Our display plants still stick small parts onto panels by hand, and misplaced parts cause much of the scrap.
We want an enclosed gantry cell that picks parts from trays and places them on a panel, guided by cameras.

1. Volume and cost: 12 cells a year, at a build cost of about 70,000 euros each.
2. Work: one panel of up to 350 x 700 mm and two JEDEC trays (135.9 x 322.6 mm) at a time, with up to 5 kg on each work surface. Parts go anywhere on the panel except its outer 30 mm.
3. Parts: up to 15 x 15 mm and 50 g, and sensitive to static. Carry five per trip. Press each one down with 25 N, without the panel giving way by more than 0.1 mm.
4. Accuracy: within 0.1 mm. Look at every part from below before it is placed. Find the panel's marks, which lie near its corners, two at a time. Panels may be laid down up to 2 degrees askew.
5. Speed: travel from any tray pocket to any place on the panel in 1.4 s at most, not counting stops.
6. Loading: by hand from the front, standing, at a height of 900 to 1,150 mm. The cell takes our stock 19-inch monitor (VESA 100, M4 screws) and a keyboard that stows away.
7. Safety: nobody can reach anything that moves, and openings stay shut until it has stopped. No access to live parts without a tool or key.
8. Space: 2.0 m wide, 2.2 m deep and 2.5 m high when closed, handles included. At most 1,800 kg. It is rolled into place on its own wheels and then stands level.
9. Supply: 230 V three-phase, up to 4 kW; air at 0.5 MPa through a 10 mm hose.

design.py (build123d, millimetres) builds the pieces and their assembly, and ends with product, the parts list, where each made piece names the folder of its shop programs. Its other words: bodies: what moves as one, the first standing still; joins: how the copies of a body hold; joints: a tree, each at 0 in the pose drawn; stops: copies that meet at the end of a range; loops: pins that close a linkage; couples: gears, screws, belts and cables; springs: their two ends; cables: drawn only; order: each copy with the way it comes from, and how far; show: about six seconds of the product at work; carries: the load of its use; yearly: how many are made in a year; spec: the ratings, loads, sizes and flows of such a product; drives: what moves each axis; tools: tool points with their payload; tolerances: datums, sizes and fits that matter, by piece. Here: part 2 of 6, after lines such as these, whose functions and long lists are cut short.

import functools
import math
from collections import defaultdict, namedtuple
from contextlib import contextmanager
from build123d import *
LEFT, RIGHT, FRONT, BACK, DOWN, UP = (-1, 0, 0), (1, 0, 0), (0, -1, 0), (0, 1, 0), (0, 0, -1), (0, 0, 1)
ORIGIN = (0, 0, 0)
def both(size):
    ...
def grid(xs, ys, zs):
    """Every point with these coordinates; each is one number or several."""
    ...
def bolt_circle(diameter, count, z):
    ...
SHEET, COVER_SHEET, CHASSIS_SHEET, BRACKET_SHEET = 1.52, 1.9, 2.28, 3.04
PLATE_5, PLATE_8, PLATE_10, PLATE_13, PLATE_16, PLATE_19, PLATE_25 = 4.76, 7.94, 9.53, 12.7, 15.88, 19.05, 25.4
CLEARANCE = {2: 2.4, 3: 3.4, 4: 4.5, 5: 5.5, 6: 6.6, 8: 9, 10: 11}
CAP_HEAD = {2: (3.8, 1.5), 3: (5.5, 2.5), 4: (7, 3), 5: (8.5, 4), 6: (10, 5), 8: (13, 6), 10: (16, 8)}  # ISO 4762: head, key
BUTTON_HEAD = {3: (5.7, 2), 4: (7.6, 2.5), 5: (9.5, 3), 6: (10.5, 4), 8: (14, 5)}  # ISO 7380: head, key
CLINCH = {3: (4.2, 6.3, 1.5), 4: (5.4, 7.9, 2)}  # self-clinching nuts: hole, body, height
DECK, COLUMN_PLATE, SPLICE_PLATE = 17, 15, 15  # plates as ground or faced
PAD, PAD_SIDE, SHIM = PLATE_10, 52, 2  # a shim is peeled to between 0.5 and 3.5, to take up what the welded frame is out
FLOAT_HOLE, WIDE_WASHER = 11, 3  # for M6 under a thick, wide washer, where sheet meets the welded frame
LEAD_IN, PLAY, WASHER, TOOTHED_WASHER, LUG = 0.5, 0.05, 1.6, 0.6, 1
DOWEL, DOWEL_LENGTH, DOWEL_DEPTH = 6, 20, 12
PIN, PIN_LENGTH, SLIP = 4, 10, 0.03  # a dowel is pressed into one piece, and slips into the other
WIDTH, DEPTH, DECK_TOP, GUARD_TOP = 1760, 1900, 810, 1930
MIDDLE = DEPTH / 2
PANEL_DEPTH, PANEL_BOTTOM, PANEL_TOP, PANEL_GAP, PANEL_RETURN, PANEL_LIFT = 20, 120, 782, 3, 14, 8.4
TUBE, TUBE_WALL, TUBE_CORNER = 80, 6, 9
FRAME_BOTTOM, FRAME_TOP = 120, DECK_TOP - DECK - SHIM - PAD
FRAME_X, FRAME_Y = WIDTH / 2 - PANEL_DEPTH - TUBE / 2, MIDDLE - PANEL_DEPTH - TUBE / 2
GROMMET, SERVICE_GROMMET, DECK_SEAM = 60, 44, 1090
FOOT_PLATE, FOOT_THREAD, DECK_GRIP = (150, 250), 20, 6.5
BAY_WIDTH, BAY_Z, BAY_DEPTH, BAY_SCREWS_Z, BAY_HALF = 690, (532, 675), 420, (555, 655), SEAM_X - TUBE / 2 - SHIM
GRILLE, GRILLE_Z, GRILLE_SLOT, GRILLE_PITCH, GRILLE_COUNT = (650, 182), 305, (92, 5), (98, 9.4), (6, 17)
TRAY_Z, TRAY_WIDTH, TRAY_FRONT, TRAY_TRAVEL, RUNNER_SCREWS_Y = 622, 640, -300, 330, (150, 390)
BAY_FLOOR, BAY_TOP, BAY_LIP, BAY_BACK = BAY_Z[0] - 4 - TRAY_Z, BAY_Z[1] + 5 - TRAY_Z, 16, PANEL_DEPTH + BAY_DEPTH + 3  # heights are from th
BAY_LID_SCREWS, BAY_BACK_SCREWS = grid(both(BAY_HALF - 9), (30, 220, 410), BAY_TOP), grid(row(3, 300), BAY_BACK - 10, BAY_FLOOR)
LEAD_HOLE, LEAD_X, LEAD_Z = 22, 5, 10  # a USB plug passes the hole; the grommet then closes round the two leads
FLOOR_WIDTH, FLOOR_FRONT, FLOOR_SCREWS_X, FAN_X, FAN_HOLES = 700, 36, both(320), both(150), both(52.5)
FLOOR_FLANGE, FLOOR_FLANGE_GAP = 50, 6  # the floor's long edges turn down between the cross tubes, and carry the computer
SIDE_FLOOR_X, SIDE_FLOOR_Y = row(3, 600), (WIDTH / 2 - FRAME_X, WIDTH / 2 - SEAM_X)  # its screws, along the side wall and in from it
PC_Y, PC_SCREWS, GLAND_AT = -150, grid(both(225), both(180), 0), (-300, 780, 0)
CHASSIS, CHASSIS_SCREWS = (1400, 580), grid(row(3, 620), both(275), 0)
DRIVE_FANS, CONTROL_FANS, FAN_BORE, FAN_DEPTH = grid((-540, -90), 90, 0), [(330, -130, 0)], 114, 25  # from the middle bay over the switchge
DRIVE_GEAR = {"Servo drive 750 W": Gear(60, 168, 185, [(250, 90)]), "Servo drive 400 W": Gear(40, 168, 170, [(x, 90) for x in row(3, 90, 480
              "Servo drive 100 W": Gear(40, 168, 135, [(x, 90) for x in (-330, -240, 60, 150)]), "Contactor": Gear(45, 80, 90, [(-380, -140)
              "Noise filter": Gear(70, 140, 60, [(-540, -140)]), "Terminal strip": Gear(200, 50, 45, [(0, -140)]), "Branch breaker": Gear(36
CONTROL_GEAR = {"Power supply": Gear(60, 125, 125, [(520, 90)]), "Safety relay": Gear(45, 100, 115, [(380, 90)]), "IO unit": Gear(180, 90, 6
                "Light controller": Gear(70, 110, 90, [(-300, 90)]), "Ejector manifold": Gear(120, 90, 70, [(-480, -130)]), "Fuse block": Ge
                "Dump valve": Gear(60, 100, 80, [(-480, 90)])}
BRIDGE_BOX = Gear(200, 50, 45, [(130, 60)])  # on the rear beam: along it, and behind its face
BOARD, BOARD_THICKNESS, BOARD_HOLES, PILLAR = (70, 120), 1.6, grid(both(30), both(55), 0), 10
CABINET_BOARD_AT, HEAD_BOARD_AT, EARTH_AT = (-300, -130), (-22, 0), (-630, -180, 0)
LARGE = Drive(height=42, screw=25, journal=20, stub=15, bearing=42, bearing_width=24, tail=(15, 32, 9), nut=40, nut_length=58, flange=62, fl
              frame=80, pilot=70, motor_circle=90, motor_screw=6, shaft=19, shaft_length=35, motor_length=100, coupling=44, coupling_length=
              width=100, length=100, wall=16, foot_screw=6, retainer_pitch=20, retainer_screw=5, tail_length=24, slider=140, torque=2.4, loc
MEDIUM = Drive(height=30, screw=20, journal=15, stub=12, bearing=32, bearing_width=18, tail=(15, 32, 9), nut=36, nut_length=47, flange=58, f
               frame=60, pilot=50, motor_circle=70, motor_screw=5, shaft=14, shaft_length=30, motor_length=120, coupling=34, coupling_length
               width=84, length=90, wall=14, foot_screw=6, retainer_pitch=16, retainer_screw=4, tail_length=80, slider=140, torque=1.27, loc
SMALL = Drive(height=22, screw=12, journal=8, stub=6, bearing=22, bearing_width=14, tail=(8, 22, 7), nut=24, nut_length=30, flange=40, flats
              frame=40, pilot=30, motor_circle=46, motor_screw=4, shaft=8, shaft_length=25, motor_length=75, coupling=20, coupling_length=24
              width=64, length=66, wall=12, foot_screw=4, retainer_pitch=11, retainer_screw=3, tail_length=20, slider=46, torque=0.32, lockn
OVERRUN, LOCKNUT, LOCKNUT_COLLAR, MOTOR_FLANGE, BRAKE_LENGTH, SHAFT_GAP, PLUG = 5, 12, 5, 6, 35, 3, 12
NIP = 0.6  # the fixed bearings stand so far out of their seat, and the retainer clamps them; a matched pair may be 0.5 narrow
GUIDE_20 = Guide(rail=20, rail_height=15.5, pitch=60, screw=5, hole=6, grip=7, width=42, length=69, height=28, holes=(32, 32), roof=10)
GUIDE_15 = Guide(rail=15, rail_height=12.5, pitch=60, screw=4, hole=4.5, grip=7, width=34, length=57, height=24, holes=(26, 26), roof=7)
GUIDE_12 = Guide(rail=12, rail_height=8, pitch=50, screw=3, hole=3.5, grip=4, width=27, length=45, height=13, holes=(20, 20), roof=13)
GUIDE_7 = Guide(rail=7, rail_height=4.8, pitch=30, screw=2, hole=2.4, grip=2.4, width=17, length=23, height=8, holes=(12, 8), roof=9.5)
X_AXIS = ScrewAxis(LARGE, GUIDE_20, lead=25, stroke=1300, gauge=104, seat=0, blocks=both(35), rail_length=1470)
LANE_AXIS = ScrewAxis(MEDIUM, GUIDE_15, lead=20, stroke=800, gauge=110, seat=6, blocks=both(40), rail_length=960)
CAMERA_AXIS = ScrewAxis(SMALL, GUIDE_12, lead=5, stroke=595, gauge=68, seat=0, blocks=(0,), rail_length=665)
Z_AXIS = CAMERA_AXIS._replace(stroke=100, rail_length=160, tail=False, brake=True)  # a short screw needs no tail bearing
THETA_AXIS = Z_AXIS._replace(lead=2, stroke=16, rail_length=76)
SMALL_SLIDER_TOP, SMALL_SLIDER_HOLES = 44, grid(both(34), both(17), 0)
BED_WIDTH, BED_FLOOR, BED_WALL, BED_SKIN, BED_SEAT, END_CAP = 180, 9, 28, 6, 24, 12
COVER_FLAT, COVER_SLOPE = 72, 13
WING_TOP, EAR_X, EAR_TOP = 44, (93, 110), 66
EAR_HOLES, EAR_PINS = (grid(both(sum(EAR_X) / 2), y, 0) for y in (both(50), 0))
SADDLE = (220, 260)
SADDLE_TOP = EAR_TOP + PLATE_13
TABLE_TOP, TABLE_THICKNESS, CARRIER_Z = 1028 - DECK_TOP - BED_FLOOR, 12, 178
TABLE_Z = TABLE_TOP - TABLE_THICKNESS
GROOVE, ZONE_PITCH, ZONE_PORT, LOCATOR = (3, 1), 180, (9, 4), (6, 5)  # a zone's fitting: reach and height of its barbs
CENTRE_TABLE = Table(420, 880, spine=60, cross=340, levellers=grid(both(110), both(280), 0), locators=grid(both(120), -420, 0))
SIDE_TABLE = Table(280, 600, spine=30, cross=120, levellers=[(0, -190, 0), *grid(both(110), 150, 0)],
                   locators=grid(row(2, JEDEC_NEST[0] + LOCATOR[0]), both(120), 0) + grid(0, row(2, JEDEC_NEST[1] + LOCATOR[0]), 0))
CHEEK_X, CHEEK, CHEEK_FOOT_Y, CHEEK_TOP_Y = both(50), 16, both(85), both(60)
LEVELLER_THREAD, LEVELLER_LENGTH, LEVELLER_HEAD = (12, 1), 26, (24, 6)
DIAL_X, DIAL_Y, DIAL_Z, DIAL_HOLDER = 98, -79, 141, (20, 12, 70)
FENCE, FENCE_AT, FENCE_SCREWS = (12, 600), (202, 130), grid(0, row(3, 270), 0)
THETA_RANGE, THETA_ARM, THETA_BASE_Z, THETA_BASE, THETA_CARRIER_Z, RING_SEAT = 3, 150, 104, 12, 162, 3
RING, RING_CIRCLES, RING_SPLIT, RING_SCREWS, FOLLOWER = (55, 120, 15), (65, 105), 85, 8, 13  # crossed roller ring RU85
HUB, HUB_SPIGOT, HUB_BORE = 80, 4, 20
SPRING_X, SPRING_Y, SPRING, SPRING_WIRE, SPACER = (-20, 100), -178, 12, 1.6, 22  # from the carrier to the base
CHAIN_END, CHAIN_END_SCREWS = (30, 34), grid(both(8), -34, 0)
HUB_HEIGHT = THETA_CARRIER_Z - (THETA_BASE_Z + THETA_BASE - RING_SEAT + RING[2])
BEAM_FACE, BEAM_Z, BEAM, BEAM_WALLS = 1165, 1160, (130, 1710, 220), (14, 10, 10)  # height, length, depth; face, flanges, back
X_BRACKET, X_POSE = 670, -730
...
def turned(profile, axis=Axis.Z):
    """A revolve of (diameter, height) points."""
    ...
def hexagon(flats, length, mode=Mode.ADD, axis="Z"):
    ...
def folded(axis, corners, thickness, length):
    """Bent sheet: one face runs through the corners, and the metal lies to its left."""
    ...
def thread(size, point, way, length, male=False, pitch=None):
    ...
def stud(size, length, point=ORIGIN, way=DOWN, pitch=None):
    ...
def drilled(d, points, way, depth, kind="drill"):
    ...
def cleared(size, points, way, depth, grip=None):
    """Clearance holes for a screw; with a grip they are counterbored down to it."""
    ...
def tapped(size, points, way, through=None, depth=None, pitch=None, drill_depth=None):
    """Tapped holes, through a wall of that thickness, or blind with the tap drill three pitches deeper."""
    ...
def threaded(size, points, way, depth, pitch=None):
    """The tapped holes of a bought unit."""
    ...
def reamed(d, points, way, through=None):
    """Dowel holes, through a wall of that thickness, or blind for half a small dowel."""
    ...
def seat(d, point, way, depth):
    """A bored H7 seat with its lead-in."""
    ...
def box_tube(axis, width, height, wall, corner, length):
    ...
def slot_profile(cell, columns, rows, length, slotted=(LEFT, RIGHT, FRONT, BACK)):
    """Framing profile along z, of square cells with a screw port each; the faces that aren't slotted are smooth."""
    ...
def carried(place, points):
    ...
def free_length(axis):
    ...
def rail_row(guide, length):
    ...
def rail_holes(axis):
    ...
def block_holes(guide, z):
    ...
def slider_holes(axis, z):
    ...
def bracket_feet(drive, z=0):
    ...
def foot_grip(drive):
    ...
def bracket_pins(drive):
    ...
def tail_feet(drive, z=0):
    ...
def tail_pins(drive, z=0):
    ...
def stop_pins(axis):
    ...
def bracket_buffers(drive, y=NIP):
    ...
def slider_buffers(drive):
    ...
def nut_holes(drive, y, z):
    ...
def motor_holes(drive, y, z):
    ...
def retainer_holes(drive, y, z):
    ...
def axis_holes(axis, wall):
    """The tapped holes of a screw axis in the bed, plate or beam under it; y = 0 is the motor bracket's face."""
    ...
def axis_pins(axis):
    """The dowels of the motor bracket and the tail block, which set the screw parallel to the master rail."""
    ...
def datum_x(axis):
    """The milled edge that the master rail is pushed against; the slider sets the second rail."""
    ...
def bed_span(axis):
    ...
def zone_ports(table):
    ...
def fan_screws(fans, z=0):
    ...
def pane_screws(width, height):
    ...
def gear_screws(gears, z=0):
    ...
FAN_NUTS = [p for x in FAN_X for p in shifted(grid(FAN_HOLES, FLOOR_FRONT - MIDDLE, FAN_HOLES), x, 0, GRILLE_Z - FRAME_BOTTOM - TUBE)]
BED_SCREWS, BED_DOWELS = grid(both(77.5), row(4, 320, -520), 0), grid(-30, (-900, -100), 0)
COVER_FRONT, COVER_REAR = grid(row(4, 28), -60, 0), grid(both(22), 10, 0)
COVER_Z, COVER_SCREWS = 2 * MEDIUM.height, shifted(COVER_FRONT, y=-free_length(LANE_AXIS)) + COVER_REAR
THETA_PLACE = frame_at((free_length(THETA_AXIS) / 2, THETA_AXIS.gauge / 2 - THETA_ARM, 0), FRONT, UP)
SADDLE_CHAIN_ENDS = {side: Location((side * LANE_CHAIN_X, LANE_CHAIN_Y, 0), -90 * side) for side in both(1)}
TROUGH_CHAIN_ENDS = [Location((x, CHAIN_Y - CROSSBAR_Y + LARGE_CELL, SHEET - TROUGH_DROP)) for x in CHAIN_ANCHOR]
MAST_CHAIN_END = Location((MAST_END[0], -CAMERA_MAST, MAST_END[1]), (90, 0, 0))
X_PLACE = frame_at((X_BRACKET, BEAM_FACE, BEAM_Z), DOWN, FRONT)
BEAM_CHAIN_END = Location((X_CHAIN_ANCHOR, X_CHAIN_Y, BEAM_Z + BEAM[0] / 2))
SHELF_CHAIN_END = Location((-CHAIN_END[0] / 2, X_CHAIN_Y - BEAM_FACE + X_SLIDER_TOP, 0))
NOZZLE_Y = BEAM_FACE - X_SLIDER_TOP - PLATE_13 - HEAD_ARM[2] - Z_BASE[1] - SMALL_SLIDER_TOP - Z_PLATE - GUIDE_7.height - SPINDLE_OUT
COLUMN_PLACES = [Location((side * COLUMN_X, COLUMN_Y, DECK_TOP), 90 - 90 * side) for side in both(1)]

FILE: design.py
@made("Drawer bay", SHEET_STEEL, CREAM)
def make_drawer_bay():
    with BuildPart() as part:
        half, lip = BAY_HALF, BAY_HALF - BAY_LIP
        folded("Y", [(-lip, BAY_TOP), (-half, BAY_TOP), (-half, BAY_FLOOR), (half, BAY_FLOOR), (half, BAY_TOP), (lip, BAY_TOP)], SHEET, (4, PANEL_DEPTH + BAY_DEPTH))
        bore(CLINCH[3][0], SHEET, BAY_LID_SCREWS, DOWN)
        bore(CLINCH[3][0], SHEET, BAY_BACK_SCREWS, UP)
        for side in both(1):
            drilled(FLOAT_HOLE, shifted(grid(side * half, MIDDLE - FRAME_Y, BAY_SCREWS_Z), z=-TRAY_Z), (-side, 0, 0), SHEET)
            cleared(5, grid(side * half, RUNNER_SCREWS_Y, -12), (-side, 0, 0), SHEET)
    return part.part


@made("Bay lid", SHEET_STEEL, CREAM)
def make_bay_lid():
    with BuildPart() as part:
        # The lid and back of the drawer bay, so that no hand gets past the drawer to live parts
        folded("X", [(4, BAY_TOP), (BAY_BACK, BAY_TOP), (BAY_BACK, BAY_FLOOR), (BAY_BACK - 18, BAY_FLOOR)], SHEET, both(BAY_HALF - 1))
        cleared(3, BAY_LID_SCREWS, UP, SHEET)
        cleared(3, BAY_BACK_SCREWS, DOWN, SHEET)
        bore(LEAD_HOLE, SHEET, [(0, BAY_BACK, LEAD_Z)], BACK)
    return part.part


@made("Cabinet floor", GALVANISED, "zinc steel")
def make_cabinet_floor():
    with BuildPart() as part:
        front, fan_z = FLOOR_FRONT - MIDDLE, GRILLE_Z - FRAME_BOTTOM - TUBE
        half, relief = FLOOR_WIDTH / 2, 8
        folded("X", [(front, fan_z + 80), (front, 0), (FRAME_Y + 20, 0)], CHASSIS_SHEET, both(half - relief))
        edge, drop = half - CHASSIS_SHEET, CHASSIS_SHEET - FLOOR_FLANGE
        folded("Y", [(-edge, drop), (-edge, 0), (edge, 0), (edge, drop)], CHASSIS_SHEET, both(FRAME_Y - TUBE / 2 - FLOOR_FLANGE_GAP))
        bore(FAN_BORE, CHASSIS_SHEET, grid(FAN_X, front, fan_z), BACK)
        bore(CLINCH[4][0], CHASSIS_SHEET, FAN_NUTS, BACK)
        drilled(FLOAT_HOLE, grid(FLOOR_SCREWS_X, both(FRAME_Y), 0), UP, CHASSIS_SHEET)
        bore(CLINCH[4][0], CHASSIS_SHEET, shifted(PC_SCREWS, y=PC_Y))
        bore(20.5, CHASSIS_SHEET, [GLAND_AT])
    return part.part


@made("Side floor", GALVANISED, "zinc steel")
def make_side_floor():
    with BuildPart() as part:
        outer, inner = SIDE_FLOOR_Y[0] - 15, SIDE_FLOOR_Y[1] + 15  # shuts the switchgear off from below
        end, notch_x, notch_y = FRAME_Y - 20, FRAME_Y + TUBE / 2 - FOOT_PLATE[1] - 6, PANEL_DEPTH + FOOT_PLATE[0] + 6
        prism("Z", symmetric([(notch_x, outer), (notch_x, notch_y), (end, notch_y), (end, inner)]), (-SHEET, 0), 3)
        drilled(FLOAT_HOLE, grid(SIDE_FLOOR_X, SIDE_FLOOR_Y, 0), DOWN, SHEET)
    return part.part


def chassis(gears, fans):
    block(*CHASSIS, (-CHASSIS_SHEET, 0), 5)
    drilled(FLOAT_HOLE, CHASSIS_SCREWS, DOWN, CHASSIS_SHEET)
    bore(CLINCH[4][0], CHASSIS_SHEET, gear_screws(gears.values()) + fan_screws(fans), DOWN)
    bore(FAN_BORE, CHASSIS_SHEET, fans, DOWN)
    bore(5, CHASSIS_SHEET, [EARTH_AT], DOWN)


@made("Drive plate", GALVANISED, "zinc steel")
def make_drive_plate():
    with BuildPart() as part:
        chassis(DRIVE_GEAR, DRIVE_FANS)
    return part.part


@made("Control plate", GALVANISED, "zinc steel")
def make_control_plate():
    with BuildPart() as part:
        chassis(CONTROL_GEAR, CONTROL_FANS)
        bore(CLINCH[3][0], CHASSIS_SHEET, shifted(BOARD_HOLES, *CABINET_BOARD_AT), DOWN)
    return part.part


@made("Valve board", "FR4", "green plastic")
def make_valve_board():
    with BuildPart() as part:
        block(*BOARD, (0, BOARD_THICKNESS))
        bore(3.2, BOARD_THICKNESS, BOARD_HOLES)
    return part.part


# ======== Screw drives, in three sizes; the screw runs along y, with the motor at +y

def buffer_holes(drive, points):
    if drive is SMALL:
        tapped(4, points, BACK, depth=5.5, drill_depth=7.2)
    else:
        tapped(5, points, BACK, depth=8)


def motor_bracket(drive):
    top, axis = drive.height + drive.frame / 2, drive.height
    block(drive.width, (NIP, drive.length), (0, top))
    pocket(drive.coupling + 8, (drive.bearing_width + LOCKNUT_COLLAR - 1, drive.length - drive.wall), (axis - drive.coupling / 2 - 3, top), 10 if drive.frame > 40 else 7)
    seat(drive.bearing, (0, NIP, axis), BACK, drive.bearing_width - NIP)
    drilled(drive.bearing - 5, [(0, NIP, axis)], BACK, drive.bearing_width + 16, "round")
    seat(drive.pilot, (0, drive.length, axis), FRONT, 4)
    drilled(drive.coupling + 3, [(0, drive.length, axis)], FRONT, drive.wall + 10, "round")
    tapped(drive.retainer_screw, retainer_holes(drive, NIP, axis), BACK)
    tapped(drive.motor_screw, motor_holes(drive, drive.length, axis), FRONT)
    buffer_holes(drive, bracket_buffers(drive))
    cleared(drive.foot_screw, bracket_feet(drive, top), DOWN, top, foot_grip(drive))
    reamed(PIN + SLIP, bracket_pins(drive), UP)


def retainer(drive):
    side = 2 * drive.retainer_pitch + 2 * drive.retainer_screw + 5
    block(side, (-PLATE_5, 0), side, 3, "Y")
    bore(drive.bearing - 4, PLATE_5, way=FRONT)
    cleared(drive.retainer_screw, retainer_holes(drive, 0, 0), FRONT, PLATE_5)


def tail_block(drive, top, flank=None):
    prism("Y", symmetric(flank or [(drive.width / 2, 0), (drive.width / 2, top)]), (-drive.tail_length, 0))
    seat(drive.tail[1], (0, 0, drive.height), FRONT, drive.tail[2])
    drilled(drive.tail[1] - 5, [(0, 0, drive.height)], FRONT, drive.tail[2] + 4, "round")
    cleared(drive.foot_screw, tail_feet(drive, top), DOWN, top, foot_grip(drive))
    drilled(CLEARANCE[drive.foot_screw], tail_pins(drive, top), DOWN, top - PIN_LENGTH, "flat")  # the dowels are driven from above
    reamed(PIN + SLIP, tail_pins(drive), UP, PIN_LENGTH)


def slider_bores(axis, top):
    drive, end = axis.drive, -axis.drive.slider / 2
    seat(drive.nut, (0, end, drive.height), BACK, drive.nut_length + 1)
    drilled(drive.screw + 3, [(0, end, drive.height)], BACK, drive.slider)
    tapped(drive.nut_screw, nut_holes(drive, end, drive.height), BACK)
    buffer_holes(drive, slider_buffers(drive))
    cleared(axis.guide.screw, slider_holes(axis, top), DOWN, top - axis.seat - axis.guide.height, axis.guide.roof)


@made("Large motor bracket", ALLOY, ANODISED)
def make_large_motor_bracket():
    with BuildPart() as part:
        motor_bracket(LARGE)
    return part.part


@made("Medium motor bracket", ALLOY, ANODISED)
def make_medium_motor_bracket():
    with BuildPart() as part:
        motor_bracket(MEDIUM)
        tapped(4, shifted(COVER_REAR, z=COVER_Z), DOWN, depth=8)
    return part.part


@made("Small motor bracket", ALLOY, ANODISED)
def make_small_motor_bracket():
    with BuildPart() as part:
        motor_bracket(SMALL)
    return part.part


@made("Large retainer", STAINLESS, "stainless steel")
def make_large_retainer():
    with BuildPart() as part:
        retainer(LARGE)
    return part.part


@made("Medium retainer", STAINLESS, "stainless steel")
def make_medium_retainer():
    with BuildPart() as part:
        retainer(MEDIUM)
    return part.part


@made("Small retainer", STAINLESS, "stainless steel")
def make_small_retainer():
    with BuildPart() as part:
        retainer(SMALL)
    return part.part


@made("Large tail block", ALLOY, ANODISED)
def make_large_tail_block():
    with BuildPart() as part:
        tail_block(LARGE, LARGE.height + 24)
    return part.part


@made("Medium tail block", ALLOY, ANODISED)
def make_medium_tail_block():
    with BuildPart() as part:
        top, half = COVER_Z + COVER_SHEET, BED_WIDTH / 2
        prism("Y", symmetric([(half, -BED_FLOOR), (half, top - half + COVER_FLAT + 1), (COVER_FLAT + 1, top)]), (-MEDIUM.tail_length - END_CAP, -MEDIUM.tail_length))
        tail_block(MEDIUM, COVER_Z, [(40, 0), (50, 28), (50, COVER_Z)])
        tapped(4, shifted(COVER_FRONT, z=COVER_Z), DOWN, depth=8)
    return part.part


@made("Small tail block", ALLOY, ANODISED)
def make_small_tail_block():
    with BuildPart() as part:
        tail_block(SMALL, SMALL.height + 17)
    return part.part


@made("Large slider", ALLOY, ANODISED)
def make_large_slider():
    with BuildPart() as part:
        half = (X_AXIS.gauge + GUIDE_20.width) / 2 + 3
        prism("Y", symmetric([(28, X_SLIDER_KEEL), (28, GUIDE_20.height), (half, GUIDE_20.height), (half, X_SLIDER_TOP)]), LARGE.slider)
        slider_bores(X_AXIS, X_SLIDER_TOP)
        tapped(6, shifted(X_SLIDER_HOLES, z=X_SLIDER_TOP), DOWN)
        reamed(PIN, shifted(X_SLIDER_PINS, z=X_SLIDER_TOP), DOWN)
        tapped(3, shifted(READ_HEAD_SCREWS, -SCALE_X, READ_HEAD_Y, X_SLIDER_KEEL), UP)
    return part.part


@made("Medium slider", ALLOY, ANODISED)
def make_medium_slider():
    with BuildPart() as part:
        under, (inner, outer) = LANE_AXIS.seat + GUIDE_15.height, EAR_X
        prism("Y", symmetric([(32, 9), (32, under), (outer, under), (outer, EAR_TOP), (inner, EAR_TOP), (inner, WING_TOP), (32, WING_TOP), (32, 54)]), MEDIUM.slider)
        slider_bores(LANE_AXIS, WING_TOP)
        tapped(6, shifted(EAR_HOLES, z=EAR_TOP), DOWN)
        reamed(PIN, shifted(EAR_PINS, z=EAR_TOP), DOWN)
    return part.part


@made("Small slider", ALLOY, ANODISED)
def make_small_slider():
    with BuildPart() as part:
        prism("Y", symmetric([(19, 8), (19, GUIDE_12.height), (49, GUIDE_12.height), (49, SMALL_SLIDER_TOP)]), SMALL.slider)
        slider_bores(Z_AXIS, SMALL_SLIDER_TOP)
        tapped(5, shifted([*SMALL_SLIDER_HOLES, (Z_AXIS.gauge / 2, 0, 0)], z=SMALL_SLIDER_TOP), DOWN, depth=9.5, drill_depth=11.4)
    return part.part


# ======== Lanes and tables


@made("Lane bed", EXTRUDED, ANODISED)
def make_lane_bed():
    with BuildPart() as part:
        half, (inner, outer) = BED_WIDTH / 2, about(LANE_AXIS.gauge / 2, BED_SEAT)
        wall = [(half, -BED_FLOOR), (half, 8), (half - 2, 8), (half - 2, 13), (half, 13), (half, BED_WALL), (half - BED_SKIN, BED_WALL), (half - BED_SKIN, 0)]
        prism("Y", symmetric([*wall, (outer, 0), (outer, LANE_AXIS.seat), (inner, LANE_AXIS.seat), (inner, 0)]), bed_span(LANE_AXIS))
        block((datum_x(LANE_AXIS), outer), bed_span(LANE_AXIS), (0, LANE_AXIS.seat + MEDIUM.edge))
        for size, points, depth in axis_holes(LANE_AXIS, BED_FLOOR):
            tapped(size, points, DOWN, depth)
        cleared(6, BED_SCREWS, DOWN, BED_FLOOR)
        reamed(DOWEL + SLIP, BED_DOWELS, DOWN, BED_FLOOR)
        reamed(PIN, axis_pins(LANE_AXIS), DOWN, BED_FLOOR)
    return part.part


@made("Lane cover", SHEET_ALLOY, ANODISED)
def make_lane_cover():
    with BuildPart() as part:
        edge = COVER_FLAT + COVER_SLOPE
        folded("Y", [(-edge, -COVER_SLOPE), (-COVER_FLAT, 0), (COVER_FLAT, 0), (edge, -COVER_SLOPE)], COVER_SHEET, bed_span(LANE_AXIS))
        cleared(4, COVER_SCREWS, UP, COVER_SHEET)
    return part.part


@made("Saddle", ALLOY, ANODISED)
def make_saddle():
    with BuildPart() as part:
        block(*SADDLE, (0, PLATE_13), 4)
        cleared(6, EAR_HOLES, UP, PLATE_13)
        reamed(PIN + SLIP, EAR_PINS, UP, PLATE_13)
        cleared(6, grid(CHEEK_X, CHEEK_FOOT_Y, 0), UP, PLATE_13, 6)
        tapped(4, [p for place in SADDLE_CHAIN_ENDS.values() for p in carried(place, CHAIN_END_SCREWS)], UP, PLATE_13)
    return part.part


def cheek(height):
    prism("X", symmetric([(110, 0), (110, min(22, height / 2)), (80, height)]), CHEEK)
    tapped(6, grid(0, CHEEK_FOOT_Y, 0), UP)
    tapped(6, grid(0, CHEEK_TOP_Y, height), DOWN)


@made("Tall cheek", ALLOY, ANODISED)
def make_tall_cheek():
    with BuildPart() as part:
        cheek(CARRIER_Z - SADDLE_TOP)
    return part.part


@made("Short cheek", ALLOY, ANODISED)
def make_short_cheek():
    with BuildPart() as part:
        cheek(THETA_BASE_Z - SADDLE_TOP)
    return part.part


@made("Side carrier", ALLOY, ANODISED)
def make_side_carrier():
    with BuildPart() as part:
        prism("Z", symmetric([(22, -210), (130, 130), (130, 170)]), (0, PLATE_10), 10)
        tapped(LEVELLER_THREAD[0], shifted(SIDE_TABLE.levellers, z=PLATE_10), DOWN, PLATE_10, pitch=LEVELLER_THREAD[1])
        cleared(6, grid(CHEEK_X, CHEEK_TOP_Y, PLATE_10), DOWN, PLATE_10)
    return part.part


@made("Theta carrier", ALLOY, ANODISED)
def make_theta_carrier():
    with BuildPart() as part:
        # With the table it gives 0.03 under a spindle's 30 N in the middle, and 0.06 at a corner
        prism("Z", symmetric([(130, -300), (130, -260), (69, -190), (69, 190), (130, 260), (130, 300)]), (0, PLATE_25), 12)
        pocket((-FOLLOWER / 2 - 0.02, FOLLOWER / 2 + 0.2), about(-THETA_ARM, 26), (0, 12), 5)  # the spring keeps its left flank on the follower
        tapped(6, [(SPRING_X[0], SPRING_Y, 0)], UP)
        seat(RING[0], ORIGIN, UP, HUB_SPIGOT + 1)
        cleared(5, bolt_circle(RING_CIRCLES[0], RING_SCREWS, 0), UP, PLATE_25)
        nut_room = CARRIER_Z - THETA_CARRIER_Z
        drilled(28, CENTRE_TABLE.levellers, UP, nut_room, "round")
        tapped(LEVELLER_THREAD[0], shifted(CENTRE_TABLE.levellers, z=PLATE_25), DOWN, PLATE_25 - nut_room, pitch=LEVELLER_THREAD[1])
    return part.part


@made("Theta base", ALLOY, ANODISED)
def make_theta_base():
    with BuildPart() as part:
        prism("Z", [(-63, -168), (55, -168), (80, -190), (118, -190), (118, -80), (63, -30), (63, 80), (-63, 80)], (-THETA_BASE, 0), 10)
        edge = THETA_PLACE.position.Y - datum_x(THETA_AXIS)
        block(THETA_AXIS.rail_length, (edge - 6, edge), (0, SMALL.edge))
        seat(RING[1], ORIGIN, DOWN, RING_SEAT)
        drilled(RING_SPLIT + 7, [ORIGIN], DOWN, RING_SEAT + 3, "round")
        tapped(5, bolt_circle(RING_CIRCLES[1], RING_SCREWS, -RING_SEAT), DOWN, THETA_BASE - RING_SEAT)
        for size, points, depth in axis_holes(THETA_AXIS, THETA_BASE):
            tapped(size, carried(THETA_PLACE, points), DOWN, depth)
        cleared(6, grid(CHEEK_X, CHEEK_TOP_Y, 0), DOWN, THETA_BASE, 5.5)
        tapped(6, [(SPRING_X[1], SPRING_Y, 0), *carried(THETA_PLACE, stop_pins(THETA_AXIS))], DOWN, THETA_BASE)
        reamed(PIN, carried(THETA_PLACE, axis_pins(THETA_AXIS)), DOWN, THETA_BASE)
    return part.part


@made("Theta hub", ALLOY, ANODISED)
def make_theta_hub():
    with BuildPart() as part:
        pilot, top = RING[0] - 0.02, HUB_HEIGHT + HUB_SPIGOT
        turned([(HUB_BORE, -HUB_SPIGOT), (pilot - 2 * LEAD_IN, -HUB_SPIGOT), (pilot, LEAD_IN - HUB_SPIGOT), (pilot, 0), (HUB, 0), (HUB, HUB_HEIGHT),
                (pilot, HUB_HEIGHT), (pilot, top - LEAD_IN), (pilot - 2 * LEAD_IN, top), (HUB_BORE, top)])
        cleared(5, bolt_circle(RING_CIRCLES[0], RING_SCREWS, HUB_HEIGHT), DOWN, HUB_HEIGHT)
    return part.part


@made("Levelling bush", "stainless steel 303", "stainless steel")
def make_levelling_bush():
    with BuildPart() as part:
        (size, pitch), (head, height) = LEVELLER_THREAD, LEVELLER_HEAD
        turned([(CLEARANCE[6], 0), (head, 0), (head, -height), (size, -height), (size, 0.8 - LEVELLER_LENGTH), (size - 1.6, -LEVELLER_LENGTH), (CLEARANCE[6], -LEVELLER_LENGTH)])
        thread(size, (0, 0, -LEVELLER_LENGTH), UP, LEVELLER_LENGTH - height - 2, True, pitch)
        drilled(3, [(head / 2, 0, -height / 2)], LEFT, head)  # for a tommy bar
    return part.part


def table_top(table, dials):
    """Each cross of grooves is a vacuum zone with a port of its own."""
    block(table.width, table.length, (0, TABLE_THICKNESS), 3)
    groove, floor = GROOVE[0], TABLE_THICKNESS - GROOVE[1]
    with BuildSketch(Plane.XY.offset(floor)) as grooves:
        with Locations(*zone_ports(table)):
            SlotOverall(ZONE_PITCH - 20, groove, rotation=90)
        with Locations(*shifted(zone_ports(table), -table.spine)):
            SlotOverall(table.cross, groove)
    extrude(grooves.sketch, GROOVE[1], dir=UP, mode=Mode.SUBTRACT)
    for size, points in ((6, table.levellers), (5, zone_ports(table)), (4, table.locators)):
        tapped(size, shifted(points, z=TABLE_THICKNESS), DOWN, TABLE_THICKNESS)
    cleared(5, grid(dials, DIAL_Y, TABLE_THICKNESS), DOWN, TABLE_THICKNESS, 6.5)


@made("Side table", ALLOY, ANODISED)
def make_side_table():
    with BuildPart() as part:
        table_top(SIDE_TABLE, both(DIAL_X))
    return part.part


@made("Centre table", ALLOY, ANODISED)
def make_centre_table():
    with BuildPart() as part:
        table_top(CENTRE_TABLE, -DIAL_X)
        tapped(3, shifted(FENCE_SCREWS, *FENCE_AT, TABLE_THICKNESS), DOWN, TABLE_THICKNESS)
    return part.part


@made("Fence", STAINLESS, "stainless steel")
def make_fence():
    with BuildPart() as part:
        block(*FENCE, (0, BRACKET_SHEET), 2)
        cleared(3, FENCE_SCREWS, UP, BRACKET_SHEET)
    return part.part


@made("Dial holder", ALLOY, ANODISED)
def make_dial_holder():
    with BuildPart() as part:
        block(*DIAL_HOLDER[:2], (-DIAL_HOLDER[2], 0))
        tapped(5, [ORIGIN], DOWN)
        cleared(5, [(0, DIAL_HOLDER[1] / 2, DIAL_Z - TABLE_Z)], FRONT, DIAL_HOLDER[1])
    return part.part


# ======== Rear bridge and head


@made("Column tube", STEEL, CREAM)
def make_column_tube():
    with BuildPart() as part:
        box_tube("Z", *COLUMN, COLUMN_WALL, 2 * COLUMN_WALL, (0, COLUMN_LENGTH))
    return part.part


@made("Column foot", STEEL, CREAM)
def make_column_foot():
    with BuildPart() as part:
        block(COLUMN[0] + 16, COLUMN[1] + 80, (0, COLUMN_PLATE), 4)
        cleared(10, shifted(COLUMN_SCREWS, z=COLUMN_PLATE), DOWN, COLUMN_PLATE)
        reamed(DOWEL + SLIP, shifted(COLUMN_DOWELS, z=COLUMN_PLATE), DOWN, COLUMN_PLATE)
    return part.part

@made("Column cap", STEEL, CREAM)
def make_column_cap():
    with BuildPart() as part:
        block((-126, COLUMN[0] / 2 + 8), BEAM[2], (0, COLUMN_PLATE), 4)
        cleared(8, CAP_SCREWS, UP, COLUMN_PLATE)
        reamed(DOWEL, [CAP_DOWEL], UP, COLUMN_PLATE)
        bore(30, COLUMN_PLATE)  # vents the weldment
    return part.part


@made("Rear beam", EXTRUDED, ANODISED)
def make_rear_beam():
    with BuildPart() as part:
        (height, length, depth), (face, flange, back) = BEAM, BEAM_WALLS
        ends = about(-X_BRACKET, length)
        block(height, ends, (-depth, 0), 2, "Y")
        block((datum_x(X_AXIS), height / 2), ends, both(LARGE.edge))
        for room in ((-depth / 2 + flange / 2, -face), (back - depth, -depth / 2 - flange / 2)):
            pocket(height - 2 * flange, ends, room, 6, "Y")
        tapped(X_AXIS.guide.screw, rail_holes(X_AXIS), DOWN, depth=11, drill_depth=12.5)
        for size, points, wall in axis_holes(X_AXIS, face)[1:]:
            tapped(size, points, DOWN, wall)
        tapped(8, [(height / 2, side * (COLUMN_X + x) - X_BRACKET, y - depth / 2) for side in both(1) for x, y, _ in CAP_SCREWS], LEFT, flange)
        tapped(4, [(-height / 2, x - X_BRACKET, -y) for x, y, _ in gear_screws([BRIDGE_BOX])], RIGHT, flange)
        tapped(4, carried(X_PLACE.inverse() * BEAM_CHAIN_END, CHAIN_END_SCREWS), RIGHT, flange)
        reamed(PIN, axis_pins(X_AXIS), DOWN, face)
        for place in COLUMN_PLACES:
            reamed(DOWEL, carried(X_PLACE.inverse() * place, shifted([CAP_DOWEL], z=COLUMN_LENGTH + 2 * COLUMN_PLATE)), LEFT, flange)
        for y, way in zip(ends, (BACK, FRONT)):
            tapped(5, shifted(BEAM_END_SCREWS, y=y), way)
    return part.part


@made("Beam end plate", SHEET_STEEL, CREAM)
def make_beam_end_plate():
    with BuildPart() as part:
        block(BEAM[0], BRACKET_SHEET, (-BEAM[2], 0), 2, "Y")
        cleared(5, shifted(BEAM_END_SCREWS, y=-BRACKET_SHEET / 2), BACK, BRACKET_SHEET)
    return part.part


@made("Head plate", ALLOY, ANODISED)
def make_head_plate():
    with BuildPart() as part:
        right, mast = HEAD_OFFSET + HEAD_ARM[0] / 2, HEAD_MAST / 2
        prism("Z", [(-78, -76), (right, -76), (right, 76), (mast, 76), (mast, 225), (-mast, 225), (-mast, 76), (-78, 76)], (0, PLATE_13), 7)
        pocket(HEAD_WINDOW[0], about(HEAD_WINDOW_Y, HEAD_WINDOW[1]), (0, PLATE_13), 8)
        cleared(6, [(y, x, PLATE_13) for x, y, _ in X_SLIDER_HOLES], DOWN, PLATE_13, 6)
        cleared(6, shifted(ARM_HOLES, HEAD_OFFSET), UP, PLATE_13, 6)
        tapped(3, shifted(BOARD_HOLES, *HEAD_BOARD_AT, PLATE_13) + shifted(SPLITTER_SCREWS, 0, SPLITTER_Y, PLATE_13), DOWN, PLATE_13)
        tapped(4, [(x, CHAIN_SHELF_Z + z, PLATE_13) for x, _, z in CHAIN_SHELF_SCREWS], DOWN, PLATE_13)
        reamed(PIN + SLIP, [(y, x, 0) for x, y, _ in X_SLIDER_PINS], UP, PLATE_13)
        reamed(PIN, shifted(ARM_PINS, HEAD_OFFSET), UP, PLATE_13)
    return part.part


@made("Chain shelf", SHEET_ALLOY, ANODISED)
def make_chain_shelf():
    with BuildPart() as part:
        folded("X", [(SHELF_CHAIN_END.position.Y + CHAIN_END[1] / 2, 0), (0, 0), (0, -55)], BRACKET_SHEET, HEAD_MAST)
        cleared(4, CHAIN_SHELF_SCREWS, BACK, BRACKET_SHEET)
        cleared(4, carried(SHELF_CHAIN_END, CHAIN_END_SCREWS), DOWN, BRACKET_SHEET)
    return part.part


@made("Head arm", ALLOY, ANODISED)
def make_head_arm():
    with BuildPart() as part:
        width, height, reach = HEAD_ARM
        block(width, height, (0, reach))
        pocket(width, height - 56, (12, reach - 12), 10, "X")
        tapped(6, ARM_HOLES, UP)
        tapped(6, shifted(ARM_HOLES, z=reach), DOWN)
        reamed(PIN + SLIP, ARM_PINS, UP)
        reamed(PIN, shifted(ARM_PINS, z=reach), DOWN)
    return part.part


@made("Z base", ALLOY, ANODISED)
def make_z_base():
    with BuildPart() as part:
        block(Z_BASE[0], bed_span(Z_AXIS), (-Z_BASE[1], 0))
        block((datum_x(Z_AXIS), Z_BASE[0] / 2), about(-free_length(Z_AXIS) / 2, Z_AXIS.rail_length), (0, SMALL.edge))
        for size, points, depth in axis_holes(Z_AXIS, Z_BASE[1]):
            tapped(size, points, DOWN, depth)
        cleared(6, shifted(ARM_HOLES, y=BEAM_Z - Z_BRACKET), DOWN, Z_BASE[1], 5.5)
        tapped(6, stop_pins(Z_AXIS), DOWN, Z_BASE[1])
        reamed(PIN, axis_pins(Z_AXIS), DOWN, Z_BASE[1])
        reamed(PIN + SLIP, shifted(ARM_PINS, y=BEAM_Z - Z_BRACKET), DOWN, Z_BASE[1])
    return part.part


@made("Z plate", ALLOY, ANODISED)
def make_z_plate():
    with BuildPart() as part:
        block(Z_PLATE_WIDTH, Z_PLATE_SPAN, (-Z_PLATE, 0))
        cleared(5, SMALL_SLIDER_HOLES, DOWN, Z_PLATE, 4.5)
        tapped(2, shifted(grid(SPINDLES, rail_row(GUIDE_7, LIFT_RAIL), 0), y=LIFT_RAIL_Y), DOWN)
        tapped(3, grid(BAR_SCREWS, (CYLINDER_BAR_Y, GUIDE_BAR_Y), 0) + grid(VALVE_SCREWS, VALVES_Y, 0), DOWN, Z_PLATE)
    return part.part


@made("Cylinder bar", ALLOY, ANODISED)
def make_cylinder_bar():
    with BuildPart() as part:
        out = GUIDE_7.height + ROD_OUT
        block(Z_PLATE_WIDTH, BAR, (0, out + 9))
        tapped(8, grid(SPINDLES, BAR / 2, out), FRONT, BAR, pitch=1)
        cleared(3, grid(BAR_SCREWS, 0, out + 9), DOWN, out + 9, 14)
    return part.part


@made("Guide bar", "acetal (POM)", "#b9b9b0 plastic")
def make_guide_bar():
    with BuildPart() as part:
        out = GUIDE_7.height + SPINDLE_OUT
        block(Z_PLATE_WIDTH, BAR, (0, out + 7))
        drilled(SPINDLE + 0.4, grid(SPINDLES, BAR / 2, out), FRONT, BAR)
        cleared(3, grid(BAR_SCREWS, 0, out + 7), DOWN, out + 7, 14)
    return part.part


@made("Spindle holder", ALLOY, "black anodised aluminium")
def make_spindle_holder():
    with BuildPart() as part:
        width, height, depth = HOLDER
        block(width, height, (0, depth))
        cleared(2, block_holes(GUIDE_7, depth), DOWN, depth, GUIDE_7.roof)
        tapped(4, [(0, height / 2, ROD_OUT)], FRONT)
        tapped(SPINDLE_THREAD[0], [(0, -height / 2, SPINDLE_OUT)], BACK, depth=10, drill_depth=16)
        drilled(SPINDLE_THREAD[0] + 0.1, [(0, -height / 2, SPINDLE_OUT)], BACK, 2.2)  # clears the run-out of the spindle's thread
        tapped(3, [(0, 0, depth)], DOWN, depth=4, drill_depth=depth - SPINDLE_OUT)  # vacuum port
    return part.part


@made("Spindle", STAINLESS, "stainless steel")
def make_spindle():
    with BuildPart() as part:
        (size, length), (tip, tip_length) = SPINDLE_THREAD, SPINDLE_TIP
        turned([(SPINDLE_BORE, length), (size - 1.2, length), (size, length - 0.6), (size, 0), (SPINDLE, 0), (SPINDLE, tip_length - SPINDLE_LENGTH),
                (tip, tip_length - SPINDLE_LENGTH), (tip, 0.4 - SPINDLE_LENGTH), (tip - 0.8, -SPINDLE_LENGTH), (SPINDLE_BORE, -SPINDLE_LENGTH)])
        thread(size, (0, 0, length), DOWN, length - 1.5, True)
    return part.part


# ======== Front bridge and cameras


@made("Pier", EXTRUDED, ANODISED)
def make_pier():
    with BuildPart() as part:
        length = PIER_TOP - DECK_TOP - PLATE_16
        slot_profile(LARGE_CELL, 2, 4, length, (FRONT, BACK))
        tapped(8, PIER_PORTS, UP)
        tapped(8, shifted(CROSSBAR_PORTS, z=length), DOWN)
        for side in both(1):
            points = shifted(DUCT_SCREWS, z=DUCT_Z) + shifted(JUNCTION_SCREWS, z=JUNCTION_Z)
            tapped(4, shifted(points, side * LARGE_CELL, 0, length - PIER_TOP), (-side, 0, 0), INTO_CORE[LARGE_CELL])
    return part.part


@made("Pier foot", STEEL, "nickel")
def make_pier_foot():
    with BuildPart() as part:
        block(90, 224, (0, PLATE_16), 4)
        cleared(8, PIER_PORTS, UP, PLATE_16, 7)
        cleared(10, PIER_SCREWS, UP, PLATE_16)
        reamed(DOWEL + SLIP, PIER_DOWELS, UP, PLATE_16)
    return part.part


@made("Crossbar", EXTRUDED, ANODISED)
def make_crossbar():
    with BuildPart() as part:
        slot_profile(LARGE_CELL, 2, 1, CROSSBAR_LENGTH, (LEFT, BACK))
        points = [(y + PIER_Y - CROSSBAR_Y, LARGE_CELL / 2, CROSSBAR_LENGTH / 2 + pier + x) for pier in both(PIER_X) for x, y, _ in CROSSBAR_PORTS]
        cleared(8, points, FRONT, LARGE_CELL, 27)
    return part.part


@made("Camera bed", ALLOY, ANODISED)
def make_camera_bed():
    with BuildPart() as part:
        block(CAMERA_BED, bed_span(CAMERA_AXIS), (-PLATE_8, SMALL.edge), 2)
        pocket((-CAMERA_BED / 2, datum_x(CAMERA_AXIS)), bed_span(CAMERA_AXIS), (0, SMALL.edge))
        reamed(PIN, axis_pins(CAMERA_AXIS), DOWN, PLATE_8)
        for size, points, depth in axis_holes(CAMERA_AXIS, PLATE_8):
            tapped(size, points, DOWN, depth)
        cleared(6, CAMERA_BED_SCREWS, DOWN, PLATE_8, 4)
    return part.part


@made("Camera carriage", SHEET_ALLOY, ANODISED)
def make_camera_carriage():
    with BuildPart() as part:
        folded("X", [(-CAMERA_MAST, 155), (-CAMERA_MAST, 0), (CAMERA_HANGER, 0), (CAMERA_HANGER, -CAMERA_DROP - 22)], BRACKET_SHEET, CARRIAGE)
        pocket((-CARRIAGE / 2, 0), (-CAMERA_MAST, BRACKET_SHEET - CAMERA_MAST), (30, 155))  # clears the other carriage
        cleared(5, [(y, x, 0) for x, y, _ in SMALL_SLIDER_HOLES], UP, BRACKET_SHEET)
        for x in both(CAMERA_OFFSET):
            cleared(3, shifted(CAMERA_SCREWS, x, CAMERA_HANGER, -CAMERA_DROP), BACK, BRACKET_SHEET)
        block((0, MAST_END[0] + 16), (-CAMERA_MAST, BRACKET_SHEET - CAMERA_MAST), (90, 155))
        cleared(4, carried(MAST_CHAIN_END, CHAIN_END_SCREWS), BACK, BRACKET_SHEET)
    return part.part


@made("Chain trough", STAINLESS, "polished stainless steel")
def make_chain_trough():
    with BuildPart() as part:
        folded("X", [(-TROUGH_WIDTH, 45), (-TROUGH_WIDTH, -TROUGH_DROP), (0, -TROUGH_DROP), (0, 17)], SHEET, TROUGH_X)
        cleared(4, [p for place in TROUGH_CHAIN_ENDS for p in carried(place, CHAIN_END_SCREWS)], DOWN, SHEET)
        cleared(6, grid(TROUGH_SCREWS, 0, 0), FRONT, SHEET)
    return part.part


@made("Cable duct", STAINLESS, "polished stainless steel")
def make_cable_duct():
    with BuildPart() as part:
        half = LARGE_CELL + SHEET
        folded("Z", [(-half, -48), (-half, -108), (half, -108), (half, -48)], SHEET, DUCT)
        for side in both(1):
            cleared(4, shifted(DUCT_SCREWS, side * half), (-side, 0, 0), SHEET)
    return part.part


@made("Camera post", EXTRUDED, ANODISED)
def make_camera_post():
    with BuildPart() as part:
        slot_profile(LARGE_CELL, 1, 1, EYE_POST_TOP - DECK_TOP - PLATE_16, (RIGHT, FRONT, BACK))
        tapped(8, [ORIGIN], UP)
        tapped(8, [(0, 0, EYE_POST_TOP - DECK_TOP - PLATE_16)], DOWN)
    return part.part


@made("Camera post foot", STEEL, "nickel")
def make_camera_post_foot():
    with BuildPart() as part:
        block(96, 44, (0, PLATE_16), 4)
        cleared(8, [ORIGIN], UP, PLATE_16, 7)
        cleared(6, EYE_FOOT_SCREWS, UP, PLATE_16)
    return part.part


@made("Camera stand", ALLOY, "grey anodised aluminium")
def make_camera_stand():
    with BuildPart() as part:
        block(64, (-40, -14.5), (0, 90))
        cleared(6, shifted(EYE_STAND_SCREWS, z=90), DOWN, 90, 40)
        cleared(3, shifted(CAMERA_SCREWS, 0, -40, EYE_Z - DECK_TOP), BACK, 25.5, 16)
    return part.part


def light_arm(side):
    reach, out = side * (EYE_X - EYE_POST_X), NOZZLE_Y - EYE_POST_Y - LARGE_CELL / 2
    folded("X", [(out + 26, 0), (0, 0), (0, -50)], BRACKET_SHEET, (-side * LARGE_CELL / 2, reach + side * 28))
    cleared(6, [LIGHT_ARM_SCREW], BACK, BRACKET_SHEET)
    cleared(3, shifted(LIGHT_SCREWS, reach, out), DOWN, BRACKET_SHEET)
    bore(28, BRACKET_SHEET, [(reach, out, 0)], DOWN)


@made("Left light arm", SHEET_ALLOY, ANODISED)
def make_left_light_arm():
    with BuildPart() as part:
        light_arm(-1)
    return part.part


@made("Right light arm", SHEET_ALLOY, ANODISED)
def make_right_light_arm():
    with BuildPart() as part:
        light_arm(1)
    return part.part


# ======== Guard


@made("Corner post", EXTRUDED, ANODISED)
def make_corner_post():
    with BuildPart() as part:
        slot_profile(CELL, 2, 2, GUARD_HEIGHT, (RIGHT, BACK))
        tapped(8, [(0, 0, GUARD_HEIGHT)], DOWN)  # the signal tower fits any corner
        tapped(5, [GUARD_EARTH], LEFT, 7)
    return part.part


@made("Slim post", EXTRUDED, ANODISED)
def make_slim_post():
    with BuildPart() as part:
        slot_profile(CELL, 1, 1, OPENING, (LEFT, RIGHT, BACK))
    return part.part


@made("Button post", EXTRUDED, ANODISED)
def make_button_post():
    with BuildPart() as part:
        slot_profile(CELL, 1, 1, OPENING, (LEFT, RIGHT, BACK))
        tapped(4, shifted(grid(0, -CELL / 2, BOX_SCREWS_Z), z=BOX_Z - DECK_TOP), BACK, INTO_CORE[CELL])
        drilled(LEAD_BUSH, [(0, -CELL / 2, BOX_LEAD_Z)], BACK, CELL)
    return part.part


def top_rail(length, screws):
    slot_profile(CELL, 2, 2, length, (RIGHT, BACK))
    tapped(4, [(-CELL, CELL / 2, length / 2 + at) for at in screws], RIGHT, INTO_CORE[CELL])


@made("Cross rail", EXTRUDED, ANODISED)
def make_cross_rail():
    with BuildPart() as part:
        top_rail(WIDTH - 2 * CORNER, ROOF_SCREWS_X)
    return part.part


@made("Side rail", EXTRUDED, ANODISED)
def make_side_rail():
    with BuildPart() as part:
        top_rail(DEPTH - 2 * CORNER, [side * y for y in ROOF_SCREWS_Y for side in both(1)])
    return part.part


@made("Roof rail", EXTRUDED, ANODISED)
def make_roof_rail():
    with BuildPart() as part:
        slot_profile(CELL, 2, 2, WIDTH - 2 * CORNER, (RIGHT, FRONT, BACK))
    return part.part


@made("Roof sheet", SHEET_STEEL, CREAM)
def make_roof_sheet():
    with BuildPart() as part:
        x, y = WIDTH / 2 - CELL - 2, MIDDLE - CELL - 2
        prism("Z", symmetric([(x, 0.5), (x, y - CELL), (x - CELL, y - CELL), (x - CELL, y)]), (0, SHEET), 2)
        cleared(4, ROOF_SCREWS, UP, SHEET)
    return part.part


def glass(width, bottom, top, lower_clip=PANE_CLIP):
    half = width / 2
    prism("Y", symmetric([(half - lower_clip, bottom), (half, bottom + lower_clip), (half, top - PANE_CLIP), (half - PANE_CLIP, top)]), PANE)


def pane(width, height):
    glass(width - 2 * PANE_GAP, PANE_GAP - height, -PANE_GAP, PANE_CLIP if height == OPENING else 4)
    cleared(5, shifted(pane_screws(width, height), y=-PANE / 2), BACK, PANE)


@made("Front side pane", "PC", "clear")
def make_front_side_pane():
    with BuildPart() as part:
        pane(*PANES["Front side pane"])
    return part.part


@made("Rear side pane", "PC", "clear")
def make_rear_side_pane():
    with BuildPart() as part:
        pane(*PANES["Rear side pane"])
    return part.part


@made("Outer bay pane", "PC", "clear")
def make_outer_bay_pane():
    with BuildPart() as part:
        pane(*PANES["Outer bay pane"])
    return part.part


@made("Middle bay pane", "PC", "clear")
def make_middle_bay_pane():
    with BuildPart() as part:
        pane(*PANES["Middle bay pane"])
    return part.part


def balance_places(post_pitch):
    x, y, z = BALANCE_AT
    return [Location((side * (post_pitch / 2 + x), y, z), (0, 90 - 90 * side, 0)) for side in both(1)]


def sash(post_pitch):
    block(post_pitch - SASH_WEB - 2 * SASH_PLAY, (0, SASH), (0, SASH_HEIGHT), 3, "Y")
    cleared(4, SASH_SCREWS + [p for place in balance_places(post_pitch) for p in carried(place, shifted(BALANCE_SCREWS, y=-BALANCE_AT[1]))], BACK, SASH)


@made("Outer sash", "PC", "clear")
def make_outer_sash():
    with BuildPart() as part:
        sash(STRIP_POST_X - BAY_POST_X)
    return part.part


@made("Middle sash", "PC", "clear")
def make_middle_sash():
    with BuildPart() as part:
        sash(2 * BAY_POST_X)
    return part.part


@made("Sash guide", EXTRUDED, ANODISED)
def make_sash_guide():
    with BuildPart() as part:
        width, depth = SASH_GUIDE
        block(width, (0, depth), SASH_GUIDE_Z, 1)
        for side in both(1):
            pocket((side * SASH_WEB / 2, side * width), (SASH_LIP, SASH_LIP + SASH + 2 * SASH_PLAY), SASH_GUIDE_Z)
        cleared(6, SASH_GUIDE_SCREWS, BACK, depth)
    return part.part


@made("Pane stop", SHEET_ALLOY, ANODISED)
def make_pane_stop():
    with BuildPart() as part:
        width, height = PANE_STOP
        folded("X", [(PANE, height), (PANE, 0), (PANE_STOP_SCREW[1] + 12, 0)], BRACKET_SHEET, width)
        cleared(6, [PANE_STOP_SCREW], UP, BRACKET_SHEET)
    return part.part


@made("Door", "PC", "clear")
def make_door():
    with BuildPart() as part:
        glass(STRIP_POST_X - CELL - 2 * DOOR_GAP, *both(OPENING / 2 - DOOR_GAP))
        hinge_holes = grid(STRIP_POST_X / 2 - 2 * HINGE_HOLE, -PANE / 2, [z + dz for z in HINGES_Z for dz in HINGE_SCREWS])
        cleared(6, [*hinge_holes, (KNOB_X - STRIP_POST_X / 2, -PANE / 2, 0)], BACK, PANE)
    return part.part


def strip(small=(), large=()):
    """A channel between two posts, with holes for 16 and 22 mm controls. Heights are from the floor."""
    folded("Z", [(-STRIP / 2, CELL - 2), (-STRIP / 2, 0), (STRIP / 2, 0), (STRIP / 2, CELL - 2)], SHEET, (DECK_TOP + 0.5, DECK_TOP + OPENING - 0.5))
    for side in both(1):
        cleared(6, grid(side * STRIP / 2, CELL / 2, STRIP_SCREWS_Z), (-side, 0, 0), SHEET)
    for d, points in ((16.2, small), (22.3, large)):
        if points:
            bore(d, SHEET, points, BACK)


@made("Right strip", SHEET_STEEL, WHITE)
def make_right_strip():
    with BuildPart() as part:
        strip(grid(0, 0, [*START_BUTTONS, *MODE_BUTTONS]), KEYS + grid(0, 0, (LAMP_Z, STOP_Z)))
    return part.part


@made("Left strip", SHEET_STEEL, WHITE)
def make_left_strip():
    with BuildPart() as part:
        strip(grid(0, 0, START_BUTTONS))
    return part.part


@made("Rear strip", SHEET_STEEL, "#c4c5bd paint")
def make_rear_strip():
    with BuildPart() as part:
        strip()
    return part.part


@made("Button box lid", SHEET_ALLOY, ANODISED)
def make_button_box_lid():
    with BuildPart() as part:
        block(BOX[0], (0, SHEET), BOX[2], 2, "Y")
        bore(16.2, SHEET, grid(0, 0, BOX_BUTTONS), BACK)
        cleared(3, LID_SCREWS, BACK, SHEET)
    return part.part


@made("Monitor bracket", SHEET_STEEL, CREAM)
def make_monitor_bracket():
    with BuildPart() as part:
        tilt = Location(ORIGIN, (MONITOR_TILT, 0, 0))
        low, high = (p[1:] for p in carried(tilt, grid(0, MONITOR[1], (-70, 130))))
        rail, top = ROOF_RAILS_Y[0] - MONITOR_AT[1], GUARD_TOP - CORNER - MONITOR_AT[2]
        knee = (low[0] + (high[0] - low[0]) * (top - low[1]) / (high[1] - low[1]), top)
        folded("X", [(rail + CELL, top), knee, low], BRACKET_SHEET, 200)
        cleared(4, carried(tilt, shifted(VESA, y=MONITOR[1])), carried(tilt, [BACK])[0], BRACKET_SHEET)
        cleared(6, grid(MONITOR_SCREWS_X, about(rail, CELL), top), DOWN, BRACKET_SHEET)
    return part.part


@made("Reservoir tube", EXTRUDED, "#e6e4dc paint")
def make_reservoir_tube():
    with BuildPart() as part:
        length = TANK_Z[1] - TANK_Z[0] - 2 * TANK_CAP
        rod(TANK, length)
        bore(TANK - 2 * TANK_WALL, length)
    return part.part


@made("Reservoir cap", ALLOY, ANODISED)
def make_reservoir_cap():
    with BuildPart() as part:
        spigot = TANK - 2 * TANK_WALL - 0.3
        turned([(0, 0), (TANK, 0), (TANK, TANK_CAP), (spigot, TANK_CAP), (spigot, 2 * TANK_CAP - 1), (spigot - 2, 2 * TANK_CAP), (0, 2 * TANK_CAP)])
        tapped(6, [ORIGIN], UP, depth=11)
        tapped(5, [TANK_PORT], UP, 2 * TANK_CAP)
    return part.part


@made("Reservoir bracket", SHEET_ALLOY, ANODISED)
def make_reservoir_bracket():
    with BuildPart() as part:
        x, y, z = TANK_SCREW
        folded("X", [(-15, 0), (y, 0), (y, z + 15)], BRACKET_SHEET, (-12, x + 12))
        cleared(6, [ORIGIN], UP, BRACKET_SHEET)
        cleared(6, [TANK_SCREW], FRONT, BRACKET_SHEET)
    return part.part


# ======== Bought: screws and small parts

def shank(size, length):
    return [(0, -length), (0.8 * size, -length), (size, 0.1 * size - length), (size, 0)]


@functools.cache
def make_cap_screw(size, length):
    head, key = CAP_HEAD[size]
    with BuildPart() as part:
        turned([*shank(size, length), (head, 0), (head, size), (0, size)])
        hexagon(key, (0.45 * size, size), Mode.SUBTRACT)
    return part.part


@functools.cache
def make_button_screw(size, length):
    head, key = BUTTON_HEAD[size]
    with BuildPart() as part:
        turned([*shank(size, length), (head, 0), (head, 0.15 * size), (1.3 * key, 0.55 * size), (0, 0.55 * size)])
        hexagon(key, (0.2 * size, size), Mode.SUBTRACT)
    return part.part


def hex_nut(size, flats, height):
    hexagon(flats, (0, height))
    bore(size, height)


def stop_nut(size, flats, height, collar):
    rod(flats - 1, height + collar)
    hex_nut(size, flats, height)
    bore(size, height + collar)


def clinch_nut(size):
    hole, body, height = CLINCH[size]
    turned([(size, -0.9), (hole, -0.9), (hole, 0), (body, 0), (body, height), (size, height)])


@piece("Stop nut M4", bought="ISO10511 M4")
def make_stop_nut_m4():
    with BuildPart() as part:
        stop_nut(4, 7, 3.2, 1.8)
    return part.part


@piece("Stop nut M6", bought="ISO7040 M6")
def make_stop_nut_m6():
    with BuildPart() as part:
        stop_nut(6, 10, 5.2, 1.8)
    return part.part


@piece("Earth nut", bought="ISO4032 M5")
def make_earth_nut():
    with BuildPart() as part:
        hex_nut(5, 8, 4.7)
    return part.part


@piece("Bush nut", bought="ISO4035 M12x1")
def make_bush_nut():
    with BuildPart() as part:
        hex_nut(LEVELLER_THREAD[0], 18, 6)
    return part.part


@piece("Clinch nut M3", bought="CLINCH M3")
def make_clinch_nut_m3():
    with BuildPart() as part:
        clinch_nut(3)
    return part.part


@piece("Clinch nut M4", bought="CLINCH M4")
def make_clinch_nut_m4():
    with BuildPart() as part:
        clinch_nut(4)
    return part.part


@piece("Earth stud", bought="STUD M5x12")
def make_earth_stud():
    with BuildPart() as part:
        turned([(0, 0), (5, 0), (5, 11.4), (3.8, 12), (0, 12)])
    return part.part


@piece("Washer", bought="ISO7089 M6")
def make_washer():
    with BuildPart() as part:
        rod(12, WASHER)
        bore(6.4, WASHER)
    return part.part


@piece("Foot nut", bought="ISO4035 M20")
def make_foot_nut():
    with BuildPart() as part:
        hex_nut(FOOT_THREAD, 30, 10)
    return part.part


def dowel(d, length):
    turned([(0, 0), (0.8 * d, 0), (d, 0.1 * d), (d, length - 0.1 * d), (0.8 * d, length), (0, length)])


@piece("Dowel", bought="ISO2338 6x20")
def make_dowel():
    with BuildPart() as part:
        dowel(DOWEL, DOWEL_LENGTH)
    return part.part


@piece("Small dowel", bought="ISO2338 4x10")
def make_small_dowel():
    with BuildPart() as part:
        dowel(PIN, PIN_LENGTH)
    return part.part


@bought("Wide washer", "heavy washer DIN 7349, 6.4 x 17 x 3", "zinc steel", 4.6)
def make_wide_washer():
    with BuildPart() as part:
        rod(17, WIDE_WASHER)
        bore(6.4, WIDE_WASHER)
    return part.part


@bought("Shim", "slotted peel shim 50 x 50, layers of 0.05", "stainless steel", 35)
def make_shim():
    with BuildPart() as part:
        block(50, 50, (0, SHIM), 3)
        pocket(CLEARANCE[8], (-30, CLEARANCE[8] / 2), (0, SHIM), 4)
    return part.part


@bought("Slot nut", "serrated hammer nut M6 for slot 8", "zinc steel", 3)
def make_slot_nut():
    with BuildPart() as part:
        turned([(0, 1.5), (7.9, 1.5), (7.9, 0), (15, 0), (15, -3), (11, -5), (0, -5)])
        block(20, 8, 20, mode=Mode.INTERSECT)
        threaded(6, [(0, 0, 1.5)], DOWN, 6.5)
    return part.part


@bought("Pillar", "hexagon pillar M3 x 10, male and female", "brass", 2)
def make_pillar():
    with BuildPart() as part:
        hexagon(5.5, (0, PILLAR))
        stud(3, 6)
        threaded(3, [(0, 0, PILLAR)], DOWN, 7)
    return part.part


@bought("Spacer", "steel hexagon pillar M6 x 22, male and female", "zinc steel", 14)
def make_spacer():
    with BuildPart() as part:
        hexagon(10, (0, SPACER))
        stud(6, 9)
        threaded(6, [(0, 0, SPACER)], DOWN, 11)
    return part.part


def grommet(hole, wall):
    """Its sleeve is squeezed 0.3 a side in the hole."""
    turned([(hole - 6, 3), (hole + 12, 3), (hole + 12, 0), (hole + 0.6, 0), (hole + 0.6, -wall), (hole - 6, -wall)])


@bought("Grommet", "open rubber grommet for a 60 mm hole", "black rubber", 20, material="rubber EPDM")
def make_grommet():
    with BuildPart() as part:
        grommet(GROMMET, DECK)
    return part.part


@bought("Service grommet", "open rubber grommet for a 44 mm hole", "black rubber", 8, material="rubber EPDM")
def make_service_grommet():
    with BuildPart() as part:
        grommet(SERVICE_GROMMET, PLATE_5)
    return part.part
